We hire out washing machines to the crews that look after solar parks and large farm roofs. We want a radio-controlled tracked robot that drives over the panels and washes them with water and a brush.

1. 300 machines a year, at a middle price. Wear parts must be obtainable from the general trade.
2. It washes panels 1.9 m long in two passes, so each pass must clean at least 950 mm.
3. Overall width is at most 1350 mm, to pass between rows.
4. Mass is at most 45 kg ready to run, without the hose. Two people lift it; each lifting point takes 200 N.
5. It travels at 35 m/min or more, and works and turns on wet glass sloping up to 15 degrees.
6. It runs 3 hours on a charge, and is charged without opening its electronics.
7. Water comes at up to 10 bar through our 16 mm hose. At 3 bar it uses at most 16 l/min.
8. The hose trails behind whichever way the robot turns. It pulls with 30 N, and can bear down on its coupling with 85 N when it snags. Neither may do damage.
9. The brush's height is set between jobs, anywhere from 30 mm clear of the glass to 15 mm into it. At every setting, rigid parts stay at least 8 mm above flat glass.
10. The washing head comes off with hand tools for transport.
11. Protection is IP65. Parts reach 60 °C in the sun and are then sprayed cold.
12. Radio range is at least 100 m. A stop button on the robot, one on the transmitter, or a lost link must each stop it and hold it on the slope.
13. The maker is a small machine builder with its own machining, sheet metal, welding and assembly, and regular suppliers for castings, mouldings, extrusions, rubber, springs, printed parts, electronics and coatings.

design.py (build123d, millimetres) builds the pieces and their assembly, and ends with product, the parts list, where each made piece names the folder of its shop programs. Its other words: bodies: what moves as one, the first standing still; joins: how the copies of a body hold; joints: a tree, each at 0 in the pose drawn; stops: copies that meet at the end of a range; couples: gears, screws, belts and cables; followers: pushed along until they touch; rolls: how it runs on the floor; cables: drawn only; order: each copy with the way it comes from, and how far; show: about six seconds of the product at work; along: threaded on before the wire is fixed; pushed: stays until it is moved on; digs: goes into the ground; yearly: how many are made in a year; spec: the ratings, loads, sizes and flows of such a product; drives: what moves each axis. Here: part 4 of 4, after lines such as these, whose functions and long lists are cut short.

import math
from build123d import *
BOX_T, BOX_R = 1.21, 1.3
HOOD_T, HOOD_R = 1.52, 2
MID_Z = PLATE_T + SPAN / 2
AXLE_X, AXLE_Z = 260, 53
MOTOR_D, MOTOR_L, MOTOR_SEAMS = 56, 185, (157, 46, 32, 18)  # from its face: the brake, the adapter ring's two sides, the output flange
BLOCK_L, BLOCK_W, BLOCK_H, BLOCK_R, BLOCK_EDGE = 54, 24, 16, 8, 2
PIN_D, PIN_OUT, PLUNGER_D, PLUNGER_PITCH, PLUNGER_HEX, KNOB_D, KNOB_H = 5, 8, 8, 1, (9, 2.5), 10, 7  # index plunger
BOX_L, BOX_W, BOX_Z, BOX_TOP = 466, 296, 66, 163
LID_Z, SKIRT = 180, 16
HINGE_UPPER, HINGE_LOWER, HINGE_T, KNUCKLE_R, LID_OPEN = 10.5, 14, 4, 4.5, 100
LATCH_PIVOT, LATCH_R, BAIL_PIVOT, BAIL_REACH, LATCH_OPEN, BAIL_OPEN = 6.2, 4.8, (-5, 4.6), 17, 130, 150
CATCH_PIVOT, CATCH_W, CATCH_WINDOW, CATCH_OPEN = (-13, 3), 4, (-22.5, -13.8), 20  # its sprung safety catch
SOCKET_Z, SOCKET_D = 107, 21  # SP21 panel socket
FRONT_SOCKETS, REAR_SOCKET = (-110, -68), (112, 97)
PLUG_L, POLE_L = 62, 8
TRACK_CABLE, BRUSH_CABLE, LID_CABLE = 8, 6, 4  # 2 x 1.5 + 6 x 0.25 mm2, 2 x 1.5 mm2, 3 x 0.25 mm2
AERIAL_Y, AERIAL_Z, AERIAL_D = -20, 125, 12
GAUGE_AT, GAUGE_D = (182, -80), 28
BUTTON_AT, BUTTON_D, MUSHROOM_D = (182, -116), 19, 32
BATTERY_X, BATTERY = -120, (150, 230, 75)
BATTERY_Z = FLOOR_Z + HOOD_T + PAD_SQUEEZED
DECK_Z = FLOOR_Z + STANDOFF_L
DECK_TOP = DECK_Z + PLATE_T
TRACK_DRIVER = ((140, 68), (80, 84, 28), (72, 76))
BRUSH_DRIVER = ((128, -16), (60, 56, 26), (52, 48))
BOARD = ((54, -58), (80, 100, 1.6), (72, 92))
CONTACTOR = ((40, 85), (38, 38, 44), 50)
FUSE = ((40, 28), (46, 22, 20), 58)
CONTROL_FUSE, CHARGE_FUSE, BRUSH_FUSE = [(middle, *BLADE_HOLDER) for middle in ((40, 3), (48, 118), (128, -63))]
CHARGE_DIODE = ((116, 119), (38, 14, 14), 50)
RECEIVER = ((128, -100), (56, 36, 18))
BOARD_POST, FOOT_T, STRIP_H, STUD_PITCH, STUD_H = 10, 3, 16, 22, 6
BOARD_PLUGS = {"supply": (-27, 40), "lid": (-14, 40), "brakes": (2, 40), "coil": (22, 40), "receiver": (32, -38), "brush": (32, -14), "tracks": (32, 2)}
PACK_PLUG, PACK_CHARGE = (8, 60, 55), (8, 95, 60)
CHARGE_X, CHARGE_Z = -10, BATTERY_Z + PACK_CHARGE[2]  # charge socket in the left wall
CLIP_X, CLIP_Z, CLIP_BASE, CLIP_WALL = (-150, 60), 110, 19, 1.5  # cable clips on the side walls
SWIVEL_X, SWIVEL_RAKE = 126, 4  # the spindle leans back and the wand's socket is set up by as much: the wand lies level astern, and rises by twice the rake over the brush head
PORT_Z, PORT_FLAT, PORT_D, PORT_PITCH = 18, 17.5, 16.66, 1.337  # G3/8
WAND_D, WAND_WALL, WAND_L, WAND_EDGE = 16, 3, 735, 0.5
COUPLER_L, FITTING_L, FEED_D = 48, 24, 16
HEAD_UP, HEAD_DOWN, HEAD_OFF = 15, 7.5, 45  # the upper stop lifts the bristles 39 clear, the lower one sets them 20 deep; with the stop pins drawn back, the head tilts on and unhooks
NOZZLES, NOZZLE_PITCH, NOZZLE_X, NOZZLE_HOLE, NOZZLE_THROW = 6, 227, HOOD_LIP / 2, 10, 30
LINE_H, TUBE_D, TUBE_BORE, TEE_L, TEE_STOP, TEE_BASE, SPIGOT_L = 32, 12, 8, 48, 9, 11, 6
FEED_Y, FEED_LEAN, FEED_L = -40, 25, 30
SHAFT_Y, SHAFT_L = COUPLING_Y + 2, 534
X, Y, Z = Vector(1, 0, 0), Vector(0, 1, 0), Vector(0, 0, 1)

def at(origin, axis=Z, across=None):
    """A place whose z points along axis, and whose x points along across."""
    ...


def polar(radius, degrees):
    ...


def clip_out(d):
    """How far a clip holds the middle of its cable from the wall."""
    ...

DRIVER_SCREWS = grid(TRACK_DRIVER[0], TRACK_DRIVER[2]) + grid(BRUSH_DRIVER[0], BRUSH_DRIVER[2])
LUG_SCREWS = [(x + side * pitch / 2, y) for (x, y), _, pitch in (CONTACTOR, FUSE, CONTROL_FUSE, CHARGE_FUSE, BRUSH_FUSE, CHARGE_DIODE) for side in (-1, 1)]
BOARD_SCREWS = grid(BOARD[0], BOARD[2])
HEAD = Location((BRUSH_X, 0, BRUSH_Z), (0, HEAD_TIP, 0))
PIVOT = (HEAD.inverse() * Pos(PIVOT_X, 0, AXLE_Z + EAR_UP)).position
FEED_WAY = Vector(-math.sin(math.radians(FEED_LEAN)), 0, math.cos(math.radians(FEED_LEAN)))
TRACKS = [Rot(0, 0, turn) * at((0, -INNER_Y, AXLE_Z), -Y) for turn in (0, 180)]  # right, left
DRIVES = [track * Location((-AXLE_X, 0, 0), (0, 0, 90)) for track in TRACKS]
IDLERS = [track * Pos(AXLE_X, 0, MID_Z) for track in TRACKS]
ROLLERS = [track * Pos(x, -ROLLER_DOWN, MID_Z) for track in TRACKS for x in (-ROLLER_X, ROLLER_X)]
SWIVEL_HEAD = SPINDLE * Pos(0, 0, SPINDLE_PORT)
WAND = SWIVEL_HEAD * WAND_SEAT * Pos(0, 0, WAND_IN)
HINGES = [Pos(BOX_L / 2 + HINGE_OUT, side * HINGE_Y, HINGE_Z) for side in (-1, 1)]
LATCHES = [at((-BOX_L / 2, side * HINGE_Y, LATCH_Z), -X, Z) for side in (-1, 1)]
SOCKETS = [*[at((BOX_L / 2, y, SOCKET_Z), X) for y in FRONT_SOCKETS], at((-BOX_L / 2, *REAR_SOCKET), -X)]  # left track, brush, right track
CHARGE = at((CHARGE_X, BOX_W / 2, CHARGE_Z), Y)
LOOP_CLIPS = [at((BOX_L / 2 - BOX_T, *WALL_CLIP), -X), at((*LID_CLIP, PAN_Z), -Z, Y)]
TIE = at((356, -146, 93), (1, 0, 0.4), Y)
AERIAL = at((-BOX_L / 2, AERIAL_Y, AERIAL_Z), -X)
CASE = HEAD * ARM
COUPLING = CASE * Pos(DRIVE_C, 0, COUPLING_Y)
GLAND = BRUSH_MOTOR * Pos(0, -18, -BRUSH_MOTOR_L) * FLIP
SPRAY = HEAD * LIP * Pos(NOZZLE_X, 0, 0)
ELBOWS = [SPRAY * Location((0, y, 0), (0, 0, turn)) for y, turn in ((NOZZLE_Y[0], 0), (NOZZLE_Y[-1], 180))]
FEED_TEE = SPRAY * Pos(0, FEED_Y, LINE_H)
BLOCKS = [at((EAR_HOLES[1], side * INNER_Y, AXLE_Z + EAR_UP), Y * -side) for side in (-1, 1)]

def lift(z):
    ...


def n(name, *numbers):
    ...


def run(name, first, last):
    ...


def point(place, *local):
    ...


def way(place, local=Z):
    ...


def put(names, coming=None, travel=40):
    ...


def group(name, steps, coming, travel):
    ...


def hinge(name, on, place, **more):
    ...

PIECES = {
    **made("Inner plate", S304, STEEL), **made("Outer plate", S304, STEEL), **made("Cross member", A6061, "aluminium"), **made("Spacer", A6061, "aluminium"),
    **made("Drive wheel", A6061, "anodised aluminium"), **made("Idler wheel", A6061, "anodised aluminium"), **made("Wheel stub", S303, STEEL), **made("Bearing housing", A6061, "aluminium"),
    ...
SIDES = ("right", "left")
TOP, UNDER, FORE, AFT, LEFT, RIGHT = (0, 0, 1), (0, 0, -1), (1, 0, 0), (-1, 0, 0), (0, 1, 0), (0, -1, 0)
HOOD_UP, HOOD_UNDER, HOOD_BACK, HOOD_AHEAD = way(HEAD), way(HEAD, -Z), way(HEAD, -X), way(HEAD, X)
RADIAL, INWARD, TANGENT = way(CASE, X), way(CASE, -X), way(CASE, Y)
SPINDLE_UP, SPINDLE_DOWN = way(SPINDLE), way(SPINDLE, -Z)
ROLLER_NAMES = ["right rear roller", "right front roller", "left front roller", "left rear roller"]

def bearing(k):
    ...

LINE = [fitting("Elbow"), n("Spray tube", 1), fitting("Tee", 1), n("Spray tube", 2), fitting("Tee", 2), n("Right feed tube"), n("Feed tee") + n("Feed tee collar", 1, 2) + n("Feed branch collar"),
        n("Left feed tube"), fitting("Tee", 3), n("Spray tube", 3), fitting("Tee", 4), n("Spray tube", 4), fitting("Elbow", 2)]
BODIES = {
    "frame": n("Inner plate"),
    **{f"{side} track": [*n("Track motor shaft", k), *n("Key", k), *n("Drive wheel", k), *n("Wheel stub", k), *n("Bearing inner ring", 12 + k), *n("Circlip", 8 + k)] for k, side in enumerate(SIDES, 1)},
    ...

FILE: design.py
# Screws in tapped holes, clinch nuts and weld nuts, the set screws and the axle nuts are set with medium thread locker; the other nuts lock themselves or jam.
JOINS = [
    ["Front wall-1", "Box tub-1", "weld"], ["Rear wall-1", "Box tub-1", "weld"],  # TIG, tight all round, the corner reliefs filled
    ["Case cover-1", "Case band-1", "weld"],
    *[[part, sheet, "weld"] for parts, sheet in ((run("Floor standoff", 1, 6), "Box tub-1"), (run("Hinge nut", 1, 4), "Front wall-1"), (run("Latch nut", 1, 4), "Rear wall-1")) for part in parts],
    ["Backing ring-1", "Lid-1", "glue"],  # sealing adhesive over the whole face, which shuts off the lid's four screw holes
    ["Lid stiffener-1", "Lid-1", "glue"],  # structural acrylic on its four flanges, with the lid lying on a flat table
    ["Lid gasket-1", "Lid-1", "glue"], ["Battery pad-1", "Battery tray-1", "glue"], ["Battery tray-1", "Box tub-1", "glue"], ["Receiver-1", "Electronics plate-1", "glue"],  # adhesive tape
    *[[clip, "Box tub-1", "glue"] for clip in n("Cable clip", 1, 2) + n("Wire clip", 1, 2)], ["Wire clip-3", "Front wall-1", "glue"], ["Wire clip-4", "Lid stiffener-1", "glue"],
    *[[doubler, "Hood-1", "glue"] for doubler in n("Hood doubler", 1, 2)],  # structural acrylic over both faces, which leaves no mark outside
    ["Wand-1", "Swivel head-1", "glue"],  # screwed home with anaerobic retainer, which fills the plain bore and locks the thread
    *[[f"Wheel stub-{k}", f"Drive wheel-{k}", "press"] for k in (1, 2)],
    *[[f"Housing pin-{k}", f"{seat}-{(k + 1) // 2}", "press"] for k in range(1, 5) for seat in ("Bearing housing", "Outer plate")],
    *[[f"Bearing outer ring-{k}", hub, "press"] for k, hub in enumerate(n("Idler wheel", 1, 1, 2, 2) + n("Support roller", 1, 1, 2, 2, 3, 3, 4, 4) + n("Bearing housing", 1, 2), 1)],
    *[[bush, "Swivel head-1", "press"] for bush in n("Swivel bush", 1, 2)],
    # Clinched: the sheet flows into a groove under each head
    *[[part, sheet, "press"] for parts, sheet in ((run("Board standoff", 1, 4), "Electronics plate-1"), (run("Lid nut", 1, 4) + run("Keeper nut", 1, 4), "Lid-1"),
                                                  (run("Hood stud", 1, 8), "Hood-1"), (n("Foot stud", 1, 2), "Hood doubler-1"), (n("Foot stud", 3, 4), "Hood doubler-2")) for part in parts],
    ["Bristles-1", "Brush core-1", "press"],  # the tufts come set in a sleeve that is fast on the tube
    # A tube is held by its fitting's collet and sealed by its O-ring, and a fitting's collars and base come assembled with it
    *[[LINE[k][0], LINE[k + step][0], "press"] for k in range(1, len(LINE), 2) for step in (-1, 1)],
    *[[part, parts[0], "press"] for parts in LINE[::2] for part in parts[1:]], ["Outlet collar-1", "Outlet fitting-1", "press"],
]

JOINTS = [
    *[hinge(f"{side} track", "frame", drive * lift(MID_Z)) for side, drive in zip(SIDES, DRIVES)],
    *[hinge(f"{side} idler", "frame", idler) for side, idler in zip(SIDES, IDLERS)],  # with its nuts slack, the axle slides 23 in its slots to fit and tension the belt
    *[hinge(name, "frame", roller) for name, roller in zip(ROLLER_NAMES, ROLLERS)],
    hinge("head", "frame", HEAD * Pos(PIVOT), range=[-HEAD_UP, HEAD_DOWN], holds_by=["Clamp washer-2", "Right head bracket-1"]),
    *[{"name": f"{side} stop pin", "type": "slide", "on": "frame", "moves": f"{side} stop pin", "at": point(block, 0, 0, BLOCK_H), "axis": way(block), "range": [0, PIN_OUT],
       "holds_by": [f"Stop pin-{k}", f"Plunger body-{k}"]} for k, (side, block) in enumerate(zip(SIDES, BLOCKS), 1)],
    hinge("brush drive", "head", COUPLING),
    hinge("brush", "head", CASE),
    hinge("lid", "frame", HINGES[0], range=[0, LID_OPEN], holds_by="hand", after={f"{side} {part}": angle for side in SIDES for part, angle in (("catch", CATCH_OPEN), ("lever", LATCH_OPEN), ("bail", BAIL_OPEN))}),
    *[joint for k, (side, latch) in enumerate(zip(SIDES, LATCHES), 1) for joint in (
        hinge(f"{side} catch", "frame", latch * Pos(CATCH_PIVOT[0], 0, CATCH_PIVOT[1]), axis=way(latch, -Y), range=[0, CATCH_OPEN], holds_by=[f"Latch catch-{k}", f"Latch base-{k}"]),  # the latch's own spring returns it
        hinge(f"{side} lever", "frame", latch * lift(LATCH_PIVOT), axis=way(latch, Y), range=[0, LATCH_OPEN], holds_by=[f"Latch lever-{k}", f"Latch catch-{k}"], after={f"{side} catch": CATCH_OPEN}),
        hinge(f"{side} bail", f"{side} lever", latch * Pos(BAIL_PIVOT[0], 0, BAIL_PIVOT[1]), axis=way(latch, -Y), range=[0, BAIL_OPEN]))],
    hinge("wand", "lid", SWIVEL_HEAD, axis=SPINDLE_UP, holds_by="load"),
]


def hub_steps(hub, axle, first, keepers, out, back):
    """A wheel with two bearings on its axle, shut in by two circlips or sleeves."""
    return [put([hub]), put(bearing(first), back, 20), put([axle], out, 140), put(bearing(first + 1), out, 50), put(keepers[:1], back, 40), put(keepers[1:], out, 40)]


def track_steps(k):
    side, track = SIDES[k - 1], TRACKS[k - 1]
    out, back, ahead, behind = way(track), way(track, -Z), way(track, X), way(track, -X)
    pair, four = 2 * k - 1, 4 * k - 3
    outer_plate = [
        put(n("Outer plate", k)),
        *group(side + " housing set", [put(n("Bearing housing", k)), put(bearing(12 + k), out, 20), put(n("Housing pin", pair, pair + 1), out, 15)], back, 15), put(run("Housing screw", four, four + 3), out, 20),
        put(n("Handle", k), out), put(n("Handle screw", pair, pair + 1), back, 20), put(n("Tension post", pair + 1), out, 15), put(n("Post screw", four + 2, four + 3), out, 25),
    ]
    return [
        put(n("Track motor", k) + n("Track motor shaft", k), back, 45), put(run("Motor screw", four, four + 3), out), put(n("Key", k), TOP, 15),
        put(n("Tension post", pair), back, 15), put(n("Post screw", four, four + 1), back, 25),
        put(n("Spacer", pair, pair + 1), out), put(n("Spacer washer", four, four + 1), back, 10), put(n("Spacer screw", four, four + 1), back, 25),
        *[step for j in (pair, pair + 1) for step in group(ROLLER_NAMES[j - 1] + " set", hub_steps(f"Support roller-{j}", f"Roller axle-{j}", 2 * j + 3, n("Circlip", 2 * j - 1, 2 * j), out, back), out, 40)],
        put(n("Axle screw", four, four + 1), back, 20),
        *group(side + " drive wheel set", [put(n("Drive wheel", k)), put(n("Wheel stub", k), out, 45)], out, 50),
        *group(side + " idler set", hub_steps(f"Idler wheel-{k}", f"Idler axle-{k}", pair, n("Idler sleeve", pair, pair + 1), out, back), out, 30), put(n("Axle nut", pair), back, 25),
        put(n("Track belt", k), out, 120),  # the idler is slid back for this, so the rib passes over the teeth
        *group(side + " outer plate set", outer_plate, out, 40), put(n("Circlip", 8 + k), out, 15),  # its bearing centres the plate on the wheel's stub before the screws are tightened
        put(n("Spacer washer", four + 2, four + 3), out, 10), put(n("Spacer screw", four + 2, four + 3) + n("Axle screw", four + 2, four + 3) + n("Axle nut", pair + 1), out, 30),
        put(n("Tension screw", pair, pair + 1), ahead, 60), put(n("Tension nut", pair, pair + 1), behind, 20),  # the axle's nuts are tightened once the belt is taut
    ]


def clamp_steps(k):
    out = way(BLOCKS[k - 1], -Z)
    return [put(n("Clamp block", k), way(BLOCKS[k - 1]), 15), put(n("Clamp washer", 2 * k - 1, 2 * k), out, 10), put(n("Clamp screw", 2 * k - 1, 2 * k), out, 30)]


def end_steps(first):
    """The four screws and nuts of an end plate; with the right one off, the roller comes out of its left bearing."""
    rear, top = (first, first + 1), (first + 2, first + 3)
    return [put(n("End screw", *rear), HOOD_BACK, 15), put(n("End screw", *top), HOOD_UP, 15), put(n("End nut", *rear), HOOD_AHEAD, 10), put(n("End nut", *top), HOOD_UNDER, 10)]


BOX_STEPS = [
    put(n("Box tub")), put(run("Floor standoff", 1, 6), TOP, 15),
    *group("front wall set", [put(n("Front wall")), put(run("Hinge nut", 1, 4), AFT, 5)], FORE, 30),
    *group("rear wall set", [put(n("Rear wall")), put(run("Latch nut", 1, 4), FORE, 5)], AFT, 30),
    put(n("Wire clip", 1, 2), LEFT, 20), put(n("Cable clip", 1, 2), RIGHT, 20), put(n("Wire clip", 3), AFT, 20),
    put(n("Socket gasket", 1, 2), FORE, 10), put(n("Socket", 1) + n("Brush socket"), FORE, 25), put(n("Socket nut", 1, 2), AFT, 20),
    put(n("Socket gasket", 3), AFT, 10), put(n("Socket", 2) + n("Aerial") + n("Vent"), AFT, 25), put(n("Socket nut", 3) + n("Aerial nut") + n("Vent nut"), FORE, 20),
    put(n("Socket gasket", 4), LEFT, 10), put(n("Charge socket") + n("Charge cap"), LEFT, 25), put(n("Socket nut", 4), RIGHT, 20),
]
DECK_STEPS = [
    put(n("Electronics plate")), put(run("Board standoff", 1, 4), UNDER, 12),
    put([name + "-1" for name in ("Track driver", "Brush driver", "Contactor", "Main fuse", "Control fuse", "Charge fuse", "Charge diode", "Brush fuse", "Receiver", "Control board")], TOP),
    put(run("Unit screw", 1, len(DRIVER_SCREWS + LUG_SCREWS + BOARD_SCREWS)), TOP, 50),
]
SWIVEL_STEPS = [
    put(n("Swivel body")), *group("spindle set", [put(n("Swivel spindle")), put(n("Spindle seal"), SPINDLE_DOWN, 20)], SPINDLE_UP, 20),
    *group("swivel head set", [put(n("Swivel head")), put(n("O-ring", 1), SPINDLE_DOWN, 15), put(n("O-ring", 2), SPINDLE_UP, 15),
                               put(n("Swivel bush", 1), SPINDLE_DOWN, 12), put(n("Swivel bush", 2), SPINDLE_UP, 12)], SPINDLE_UP, 50),
    put(n("Swivel washer"), SPINDLE_UP, 10), put(n("Swivel screw"), SPINDLE_UP, 15), put(n("Outlet fitting") + n("Outlet collar"), FORE, 15), put(n("Port plug"), AFT, 15),
]
LID_STEPS = [
    put(n("Lid")), put(run("Lid nut", 1, 4), AFT, 4), put(run("Keeper nut", 1, 4), FORE, 4), put(n("Lid gasket"), UNDER, 25),
    *group("stiffener set", [put(n("Lid stiffener")), put(n("Backing ring"), TOP, 25), put(run("Stiffener screw", 1, 4), UNDER, 15)], UNDER, 35), put(n("Wire clip", 4), UNDER, 20),
    *group("swivel set", SWIVEL_STEPS, TOP, 20), put(run("Flange screw", 1, 4), TOP, 20),
    put(n("Battery gauge"), TOP), put(n("Stop button") + n("Button plate"), TOP), put(n("Gauge nut") + n("Button nut"), UNDER),
    put(n("Keeper", 1, 2), AFT, 10), put(run("Latch screw", 5, 8), AFT, 15),
]
HEAD_STEPS = [
    put(n("Hood")), put(run("Hood stud", 1, 8), INWARD, 15),
    *[step for k, side in enumerate(SIDES, 1) for step in group(side + " doubler set", [put(n("Hood doubler", k)), put(n("Foot stud", 2 * k - 1, 2 * k), HOOD_AHEAD, 20)], HOOD_AHEAD, 20)],
    put(n("Handle", 3, 4), HOOD_UP), put(run("Top handle screw", 1, 4), HOOD_UNDER, 20),
    put(n("Right head bracket") + n("Left head bracket"), HOOD_BACK, 20), put(run("Foot washer", 1, 4), HOOD_BACK, 15), put(run("Hood nut", 1, 4), HOOD_BACK, 15),  # tightened with a gauge bar between the brackets
    put(n("Motor bracket"), RADIAL, 20), put(run("Hood nut", 5, 8), RADIAL, 15),
    put(n("Left end plate"), LEFT), *end_steps(5),
    *group("spray line", [put(LINE[0]), *[put(part, LEFT, 25) for part in LINE[1:]]], way(SPRAY), 20), put(run("Nozzle", 1, NOZZLES), way(SPRAY, -Z), 15),
    *group("drive plate set", [put(n("Drive plate")), put(n("Flange unit", 3) + n("Flange unit ring", 3), RIGHT, 10), put(n("Bearing bolt", 5, 6), LEFT, 25), put(n("Bearing nut", 5, 6), RIGHT, 15)], LEFT, 30),
    put(n("Flange unit", 2) + n("Flange unit ring", 2), RIGHT, 10), put(n("Bearing bolt", 3, 4), LEFT, 25), put(n("Bearing nut", 3, 4), RIGHT, 15), put(n("Case post", 1, 2), LEFT, 10), put(n("Case screw", 1, 2), RIGHT, 15),
    *group("roller", [put(n("Brush core") + n("Bristles")), put(n("Left roller stub"), LEFT), put(run("Stub screw", 5, 8), LEFT, 20), put(n("Right roller stub"), RIGHT), put(run("Stub screw", 1, 4), RIGHT, 20)], RIGHT, 1250),
    *group("right end", [put(n("Right end plate")), put(n("Flange unit", 1) + n("Flange unit ring", 1), RIGHT, 10), put(n("Bearing bolt", 1, 2), LEFT, 25), put(n("Bearing nut", 1, 2), RIGHT, 15)], RIGHT, 40),
    *end_steps(1), put(n("Ring screw", 1, 2), INWARD, 10),
    put(n("Drive shaft"), LEFT, SHAFT_L), put(n("Key", 4, 5, 6), RADIAL, 10), put(n("Ring screw", 3), TANGENT, 10),
    *group("brush motor set", [put(n("Brush motor") + n("Brush motor shaft") + n("Brush motor gland")), put(n("Key", 3), RADIAL, 10), put(n("Coupling"), LEFT, 60)], RIGHT, 70),
    put(run("Mount screw", 1, 4), RIGHT, 20), *[{"put": n("Mount nut", k, k + 2), "path": [[0, 10, 0], [25 * v for v in way(CASE, side)]]} for k, side in ((1, -Y), (2, Y))],
    *group("belt set", [put(n("Pulley", 1, 2)), put(n("Brush belt"), LEFT)], LEFT, 40),  # the belt is looped over the loose pulleys
    put(n("Hub screw", 1, 2), TANGENT, 15), put(n("Hub screw", 3, 4), way(CASE, -Y), 15),
    *group("belt case", [put(n("Case band")), put(n("Case cover"), LEFT, 10)], LEFT, 50), put(n("Case screw", 3, 4), LEFT, 15),
    put(n("Shaft cover"), RADIAL), put(run("Hood nut", 9, 12), RADIAL, 15),
]
ORDER = [
    put(n("Inner plate", 1)), put(n("Cross member", 1, 2), LEFT), put(run("Frame screw", 1, 4), RIGHT), put(n("Inner plate", 2), LEFT), put(run("Frame screw", 5, 8), LEFT),
    *track_steps(1), *track_steps(2),
    *group("box", BOX_STEPS, TOP, 60), put(run("Box seal", 1, 4), TOP, 120), put(run("Box screw", 1, 4), TOP, 120), put(n("Battery tray"), TOP, 120), put(n("Battery pad"), TOP, 120),
    *group("electronics", DECK_STEPS, TOP, 120), put(run("Deck screw", 1, 4), TOP, 120), put(n("Battery"), TOP, 120), put(n("Battery strap"), TOP, 120), put(n("Strap screw", 1, 2), TOP, 120),
    *group("lid set", LID_STEPS, TOP, 50),
    put(n("Hinge fixed leaf", 1, 2) + n("Hinge moving leaf", 1, 2), FORE, 15), put(run("Hinge screw", 1, 4) + run("Lid screw", 1, 4), FORE, 15),
    {"put": n("Latch base", 1, 2) + n("Latch lever", 1, 2) + n("Latch bail", 1, 2) + n("Latch catch", 1, 2), "path": [[0, 0, 4], [-25, 0, 0]]},
    {**put(run("Latch screw", 1, 4), AFT, 20), "aside": {lever: [0, 25, 0] for lever in n("Latch lever", 1, 2)}},  # the levers stand open for this
    put(n("Plug body", 1) + n("Plug rings", 1), FORE, 20), put(n("Plug body", 2) + n("Plug rings", 2), AFT, 20),
    put(n("Wand seal"), AFT, 30), put(n("Wand"), AFT, 25), put(n("Hose coupler"), AFT, 15),
    *clamp_steps(1), *clamp_steps(2),
    {"group": "head set", "steps": HEAD_STEPS},
    {**put(["@head set"], [round(v, 4) for v in (polar(1, HEAD_OFF)[0], 0, polar(1, HEAD_OFF)[1])], 60), "turn": {"at": point(HEAD * Pos(PIVOT), 0, 0, 0), "axis": RIGHT, "angle": HEAD_OFF}},  # hooked on and swung down, with the clamp screws slack
    *[put(n("Plunger body", k) + n("Stop pin", k), way(block), 30) for k, block in enumerate(BLOCKS, 1)],
    put(n("Brush plug body") + n("Brush plug rings"), FORE, 20), {"put": n("Cable tie"), "in_place": "tied"},
]


def cable(d, finish, *through, body="frame"):
    """through: (point, direction), or (point, direction, body) where the cable leaves the first body."""
    return {"d": d, "finish": finish, "through": [[on[0] if on else body, [round(v, 2) for v in p], [round(v, 3) for v in Vector(*w).normalized()]] for p, w, *on in through]}


def bends(d, *corners, body="frame"):
    """The points of a cable that runs straight from corner to corner, and takes each at a radius of 3.5 diameters."""
    points = [Vector(*corner) for corner in corners]
    ways = [(b - a).normalized() for a, b in zip(points, points[1:])]
    through = [(points[0], ways[0], body)]
    for corner, a, b in zip(points[1:], ways, ways[1:]):
        cut = 3.5 * d * math.tan(math.radians(a.get_angle(b)) / 2)
        through += [(corner - a * cut, a, body), (corner + b * cut, b, body)]
    return [*through, (points[-1], ways[-1], body)]


def routed(d, finish, *corners):
    return cable(d, finish, *bends(d, *corners))


def jumper(d, finish, a, b, high):
    """A wire that rises from one terminal and comes down on another."""
    flat = Vector(b[0] - a[0], b[1] - a[1], 0)
    return cable(d, finish, (a, TOP), ((a[0] + flat.X / 2, a[1] + flat.Y / 2, high), flat), (b, UNDER))


def twin(a, b, high, finishes, apart=(0, 4)):
    """A lead and its return, side by side."""
    return [jumper(2.4, finish, *[(x + k * apart[0], y + k * apart[1], z) for x, y, z in (a, b)], high) for k, finish in enumerate(finishes)]


def stud(lugged, side):
    (x, y), size, _ = lugged
    return x + side * STUD_PITCH / 2, y, DECK_TOP + size[2] + STUD_H


def strip(driver, end, along):
    (x, y), size, _ = driver
    return x + end * (size[0] / 2 - 5), y + along, DECK_TOP + STRIP_H


def above(place, z):
    return place[0], place[1], z


def header(name, along=0):
    return BOARD[0][0] + BOARD_PLUGS[name][0] + along, BOARD[0][1] + BOARD_PLUGS[name][1], DECK_Z + BOARD_POST + BOARD[1][2]


RED, DARK, GREY, SIGNAL = "red rubber", "black rubber", "light grey rubber", "white rubber"
PACK = [(BATTERY_X + BATTERY[0] / 2 + PACK_PLUG[0], PACK_PLUG[1] + side, BATTERY_Z + PACK_PLUG[2]) for side in (-5, 5)]
COIL = [(CONTACTOR[0][0] + side, CONTACTOR[0][1] - 12, DECK_TOP + CONTACTOR[1][2]) for side in (-5, 5)]
RADIO = (*RECEIVER[0], DECK_TOP + RECEIVER[1][2])
PLUG_ENDS, SOCKET_BACKS = [point(s, 0, 0, PLUG_L - 10) for s in SOCKETS], [point(s, 0, 0, -16) for s in SOCKETS]
MOTOR_TAILS = [point(d, 0, 0, -MOTOR_L - 12) for d in DRIVES]
BUTTON_TAIL, GAUGE_TAIL = (*BUTTON_AT, LID_Z - 29), (*GAUGE_AT, LID_Z - 22)
FEED_END = FEED_TEE * at((0, 0, 0), FEED_WAY)
CLIP_Y, WIRE_Y = [BOX_W / 2 - BOX_T - clip_out(d) for d in (TRACK_CABLE, LID_CABLE)]
LOOP_START, LOOP_END = [point(clip, 0, 0, clip_out(LID_CABLE)) for clip in LOOP_CLIPS]
LEFT_OUT, RIGHT_OUT, BRUSH_OUT = strip(TRACK_DRIVER, 1, -20), strip(TRACK_DRIVER, 1, 20), strip(BRUSH_DRIVER, 1, 0)
CHARGE_PORT = (BATTERY_X + BATTERY[0] / 2 + PACK_CHARGE[0], PACK_CHARGE[1])
CHARGE_PLUS, CHARGE_MINUS, FUSE_IN, DIODE_IN = CHARGE_Z + 3, CHARGE_Z - 3, stud(CHARGE_FUSE, -1), stud(CHARGE_DIODE, 1)
HOSE_X, _, WAND_Z = point(WAND, 0, 0, WAND_L + COUPLER_L - 14)

CABLES = [
    cable(FEED_D, "#f2a818 rubber", ((HOSE_X, 0, WAND_Z), AFT), ((HOSE_X - 80, 0, WAND_Z - 20), (-1, 0, -0.6)), ((HOSE_X - 230, 0, 100), (-1, 0, -1.2)), ((HOSE_X - 420, 0, FEED_D / 2 + 1), AFT), body="wand"),
    cable(FEED_D, "#ff4a14 plastic", ((SWIVEL_X + PORT_FLAT + 4, 0, LID_Z + PORT_Z), FORE), ((SWIVEL_X + PORT_FLAT + FITTING_L, 0, LID_Z + PORT_Z), FORE),
          ((250, -2, 215), (1, 0, 0.25)), ((400, -12, 236), (1, -0.12, 0), "head"),
          (point(FEED_END, 0, 0, FEED_L + 3), way(FEED_END, -Z), "head"), (point(FEED_END, 0, 0, TEE_STOP + FEED_D - TUBE_D), way(FEED_END, -Z), "head"), body="lid"),
    # Motor cables outside the box; the brush motor's has a spare turn, for the head's tilt
    cable(BRUSH_CABLE, GREY, (PLUG_ENDS[1], FORE), ((298, FRONT_SOCKETS[1], SOCKET_Z), FORE), ((322, -100, 106), (0, -1, -0.3)), (point(TIE, BRUSH_CABLE / 2, 0, 0), way(TIE)),
          ((368, -134, 122), (-0.6, 0.4, 1)), ((330, -123, 130), (-1, 0, -0.4)), ((318, -137, 98), (0.6, -0.5, -1)), (point(TIE, -BRUSH_CABLE / 2, 0, 0), way(TIE)),
          ((392, -134, 118), (0.8, 1, 0.7), "head"), (point(GLAND, 0, 0, 16), LEFT, "head"), (point(GLAND, 0, 0, 0), LEFT, "head")),
    routed(TRACK_CABLE, DARK, PLUG_ENDS[0], (325, FRONT_SOCKETS[0], SOCKET_Z), (325, FRONT_SOCKETS[0], 49), (AXLE_X, FRONT_SOCKETS[0], AXLE_Z), MOTOR_TAILS[1]),
    routed(TRACK_CABLE, DARK, PLUG_ENDS[2], (-325, *REAR_SOCKET), (-325, 73, AXLE_Z), (-AXLE_X, 73, AXLE_Z), MOTOR_TAILS[0]),
    # Power: 6 mm2 from the pack to the track driver, and 2.5 mm2 on through the brush fuse to the brush driver
    cable(5, RED, (PACK[0], FORE), ((5, 38, 132), (1, -0.5, 0)), (stud(FUSE, -1), UNDER)),
    cable(5, DARK, (PACK[1], FORE), ((60, 58, 136), FORE), (strip(TRACK_DRIVER, -1, -10), UNDER)),
    jumper(5, RED, stud(FUSE, 1), stud(CONTACTOR, -1), 152), jumper(5, RED, stud(CONTACTOR, 1), strip(TRACK_DRIVER, -1, 22), 150),
    jumper(3.5, RED, strip(TRACK_DRIVER, -1, 14), stud(BRUSH_FUSE, 1), 134), jumper(3.5, RED, stud(BRUSH_FUSE, -1), strip(BRUSH_DRIVER, -1, 4), 130),
    cable(3.5, DARK, (strip(TRACK_DRIVER, -1, -18), TOP), ((118, 23, 122), RIGHT), (strip(BRUSH_DRIVER, -1, 12), UNDER)),
    # Charge lead, 1.5 mm2: from the socket through the diode and the fuse to the pack, and back; and the tether of the socket's cap
    routed(3, RED, point(CHARGE, 0, CHARGE_Z - CHARGE_PLUS, -16), (CHARGE_X, DIODE_IN[1], CHARGE_PLUS), above(DIODE_IN, CHARGE_PLUS), DIODE_IN),
    jumper(3, RED, stud(CHARGE_DIODE, -1), stud(CHARGE_FUSE, 1), 118),
    cable(3, RED, (FUSE_IN, TOP), ((16, 108, 128), (-1, -0.6, 0.6)), ((CHARGE_X, CHARGE_PORT[1], CHARGE_PLUS), AFT), ((*CHARGE_PORT, CHARGE_PLUS), AFT)),
    routed(3, DARK, (*CHARGE_PORT, CHARGE_MINUS), (CHARGE_X, CHARGE_PORT[1], CHARGE_MINUS), point(CHARGE, 0, CHARGE_Z - CHARGE_MINUS, -16)),
    cable(1.5, "black nylon", (point(CHARGE, 13.5, 0, 2), FORE), (point(CHARGE, 32, 0, 16), LEFT), (point(CHARGE, 0, 0, 19), RIGHT)),
    # Drivers to the sockets
    routed(BRUSH_CABLE, GREY, BRUSH_OUT, above(BRUSH_OUT, 119), (BRUSH_OUT[0], FRONT_SOCKETS[1], 119), (200, FRONT_SOCKETS[1], SOCKET_Z), SOCKET_BACKS[1]),
    routed(TRACK_CABLE, DARK, LEFT_OUT, above(LEFT_OUT, 132), (LEFT_OUT[0], -72, 132), (LEFT_OUT[0], FRONT_SOCKETS[0], SOCKET_Z), SOCKET_BACKS[0]),
    routed(TRACK_CABLE, DARK, RIGHT_OUT, above(RIGHT_OUT, 128), (140, CLIP_Y, 128), (90, CLIP_Y, CLIP_Z), (-177, CLIP_Y, CLIP_Z), (-203, *REAR_SOCKET), SOCKET_BACKS[2]),
    # Signals, the brush driver's current sense, brakes and aerial; the leads to the drivers, the brakes and the receiver have more cores than the two and three wires drawn
    *twin(header("tracks"), strip(TRACK_DRIVER, -1, -30), 135, (SIGNAL, DARK), (3, 0)), *twin(header("brush"), strip(BRUSH_DRIVER, -1, -14), 114, (SIGNAL, DARK), (3, 0)),
    *twin(header("receiver"), RADIO, 114, (RED, DARK, SIGNAL)), *twin(header("brakes"), strip(TRACK_DRIVER, 1, -2), 148, (RED, DARK)),
    cable(2, DARK, (point(AERIAL, 0, 0, -10), FORE), ((-210, -45, AERIAL_Z), RIGHT), ((-210, -108, 120), RIGHT), *[((x, -WIRE_Y, CLIP_Z), FORE) for x in CLIP_X], ((115, -122, 116), (1, 0.8, 0)), ((RADIO[0] + 10, *RADIO[1:]), UNDER)),
    # Control: from the control fuse to the board, and from the board to the contactor's coil
    jumper(2.4, RED, stud(FUSE, 1), stud(CONTROL_FUSE, 1), 120),
    jumper(2.4, RED, stud(CONTROL_FUSE, -1), header("supply"), 116), cable(2.4, DARK, (strip(BRUSH_DRIVER, -1, -6), TOP), ((66, -28, 124), AFT), (header("supply", 4), UNDER)),
    *[cable(2.4, finish, (header("coil", 3 * k), TOP), ((74 + 3 * k, 4, 147), (-0.2, 1, 0.3)), ((56 + 4 * k, 56, 146), (-0.6, 1, -0.2)), (COIL[k], UNDER)) for k, finish in enumerate((RED, DARK))],
    # Lid: one plugged cable to the button and on to the gauge. Its loop lies along the hinge, 205 long between two clips that are 80 apart with the lid open
    cable(LID_CABLE, GREY, *bends(LID_CABLE, header("lid"), above(header("lid"), LOOP_START[2]), (LOOP_START[0], header("lid")[1], LOOP_START[2]), LOOP_START), ((204, 78, 146), AFT),
          *bends(LID_CABLE, LOOP_END, (LOOP_END[0], -42, LOOP_END[2]), (204, -70, 135), above(BUTTON_TAIL, 135), BUTTON_TAIL, body="lid")),
    *[cable(2.4, finish, ((BUTTON_TAIL[0] + side, BUTTON_TAIL[1] + 3, BUTTON_TAIL[2]), UNDER), ((BUTTON_TAIL[0] + side, -98, 140), LEFT), ((GAUGE_TAIL[0] + side, GAUGE_TAIL[1] - 3, GAUGE_TAIL[2]), TOP), body="lid")
      for side, finish in ((-4, RED), (-7, DARK))],
]

product = {
    "name": "Tracked solar panel washing robot",
    "yearly": 300,
    "pieces": PIECES,
    "bodies": BODIES,
    "joins": JOINS,
    "joints": JOINTS,
    "stops": [{"joint": "head", "at": -HEAD_UP, "between": ["Right head bracket-1", "Stop pin-1"]}, {"joint": "head", "at": HEAD_DOWN, "between": ["Right head bracket-1", "Clamp screw-2"]},
              {"joint": "lid", "at": LID_OPEN, "between": ["Hinge moving leaf-1", "Hinge fixed leaf-1"]}, {"joint": "lid", "at": 0, "between": ["Lid gasket-1", "Box tub-1"]}],
    "followers": [{"joint": f"{side} bail", "between": [f"Latch bail-{k}", f"Keeper-{k}", *n("Latch screw", 2 * k + 3, 2 * k + 4), "Lid-1", "Rear wall-1"], "pushed": True}
                  for k, side in enumerate(SIDES, 1)],  # a loose bail lies on what is under it until the hand swings it clear
    "couples": [*[{"follows": f"{side} idler", "drive": f"{side} track", "between": [f"Idler wheel-{k}", f"Drive wheel-{k}"], "belt": f"Track belt-{k}"} for k, side in enumerate(SIDES, 1)],
                *[{"follows": name, "drive": name.split()[0] + " track", "between": [f"Support roller-{k}", f"Drive wheel-{(k + 1) // 2}"], "belt": f"Track belt-{(k + 1) // 2}"}
                  for k, name in enumerate(ROLLER_NAMES, 1)],  # the belt doesn't wrap these: they roll on the tips of its teeth
                {"follows": "brush", "drive": "brush drive", "between": ["Pulley-1", "Pulley-2"], "belt": "Brush belt-1"}],

    "drives": [*[{"joint": f"{side} track", "by": [f"Track motor-{k}", f"Track motor shaft-{k}"], "rated": 8, "peak": 12, "speed": 840, "brake": True} for k, side in enumerate(SIDES, 1)],
               {"joint": "brush drive", "by": ["Brush motor-1", "Brush motor shaft-1"], "rated": 3, "peak": 6, "speed": 3000}],
    "rolls": {"along": FORE, "wheels": [[f"{side} track", f"Drive wheel-{k}"] for k, side in enumerate(SIDES, 1)]},
    "digs": ["Bristles-1"],  # they bend on the glass
    # Rails. Pack: 29.6 V (33.6 V full), 20 Ah, 40 A fuse; charged at 5 A through its protection board, with the lid shut.
    # Charge: from the capped 3-pole socket through an ideal diode, which keeps the socket dead, and a 7.5 A fuse next to the pack; 1.5 mm2.
    # Switched: the same through the 60 A contactor, held to 37 A by the drivers. Control: from the pack, ahead of the contactor, through a 2 A fuse and the lid's button to the gauge and the board.
    # Logic: 5 V 0.5 A from the board's converter. Armed: Control through the receiver's stop relay; it alone feeds the contactor's coil, the brakes and the drivers' enable inputs.
    # Track motors (7.5 A, 11 A peak, held to 24 V): track driver, 2 x 15 A; left by the outer front socket, right by the rear socket; 8 poles: motor on 2 x 1.5 mm2, brake (2) and encoder (4) on 0.25 mm2.
    # Brakes (2 x 0.3 A): Armed and the board's MOSFET, through the track driver's terminals and the same cables. Encoders: the track driver's inputs, in the same cables.
    # Brush motor (9 A, 17 A peak): brush driver, 20 A, behind a 15 A fuse; by the inner front socket, 2 poles, 2 x 1.5 mm2. Receiver: board, 5 V; aerial by coax.
    # Overload: the board reads the brush driver's current sense. After 1 s over 11 A, or with that lead open, it stops brush and tracks until the brush is switched off and on again.
    # Stop: the lid's button, the transmitter's stop button and a lost radio link each break Armed by a contact. The contactor opens, the bridges go off and the brakes fall,
    # whatever the controller does, and though the motors generate downhill.
    "cables": CABLES,
    "order": ORDER,
    "show": [{"move": {"head": -12}, "seconds": 0.7}, {"move": {"head": 0, "brush drive": 540}, "seconds": 0.8},
             {"move": {"roll": 400, "brush drive": 3600, "wand": 20}, "seconds": 2.5, "steady": True},
             {"move": {"roll": 0, "brush drive": 6120, "wand": -160}, "seconds": 2, "steady": True}],
    "spec": {"grams": 40000,
             "size": [None, 1240, None], "volts": 29.6, "ip": 65, "run_hours": 3, "watts": 190,  # the mean draw while it washes; the three motors are rated 500 W in all
             "loads": [*[{"on": f"Handle-{k}", "newtons": 200, "way": TOP} for k in (1, 2, 3, 4)], {"on": "Hose coupler-1", "newtons": 85, "way": UNDER}],  # the hose pulls with 30 N at work, and bears down with 85 when it snags
             "flows": [{"of": "water", "bar": 10, "in": [HOSE_X + 5, 0, WAND_Z], "out": [SWIVEL_X + PORT_FLAT + 2, 0, LID_Z + PORT_Z], "bore": 5},
                       {"of": "water", "bar": 10, "in": point(FEED_END, 0, 0, TEE_STOP), "out": point(ELBOWS[0], 0, 0, -HOOD_T - 2), "bore": 4}]},
}
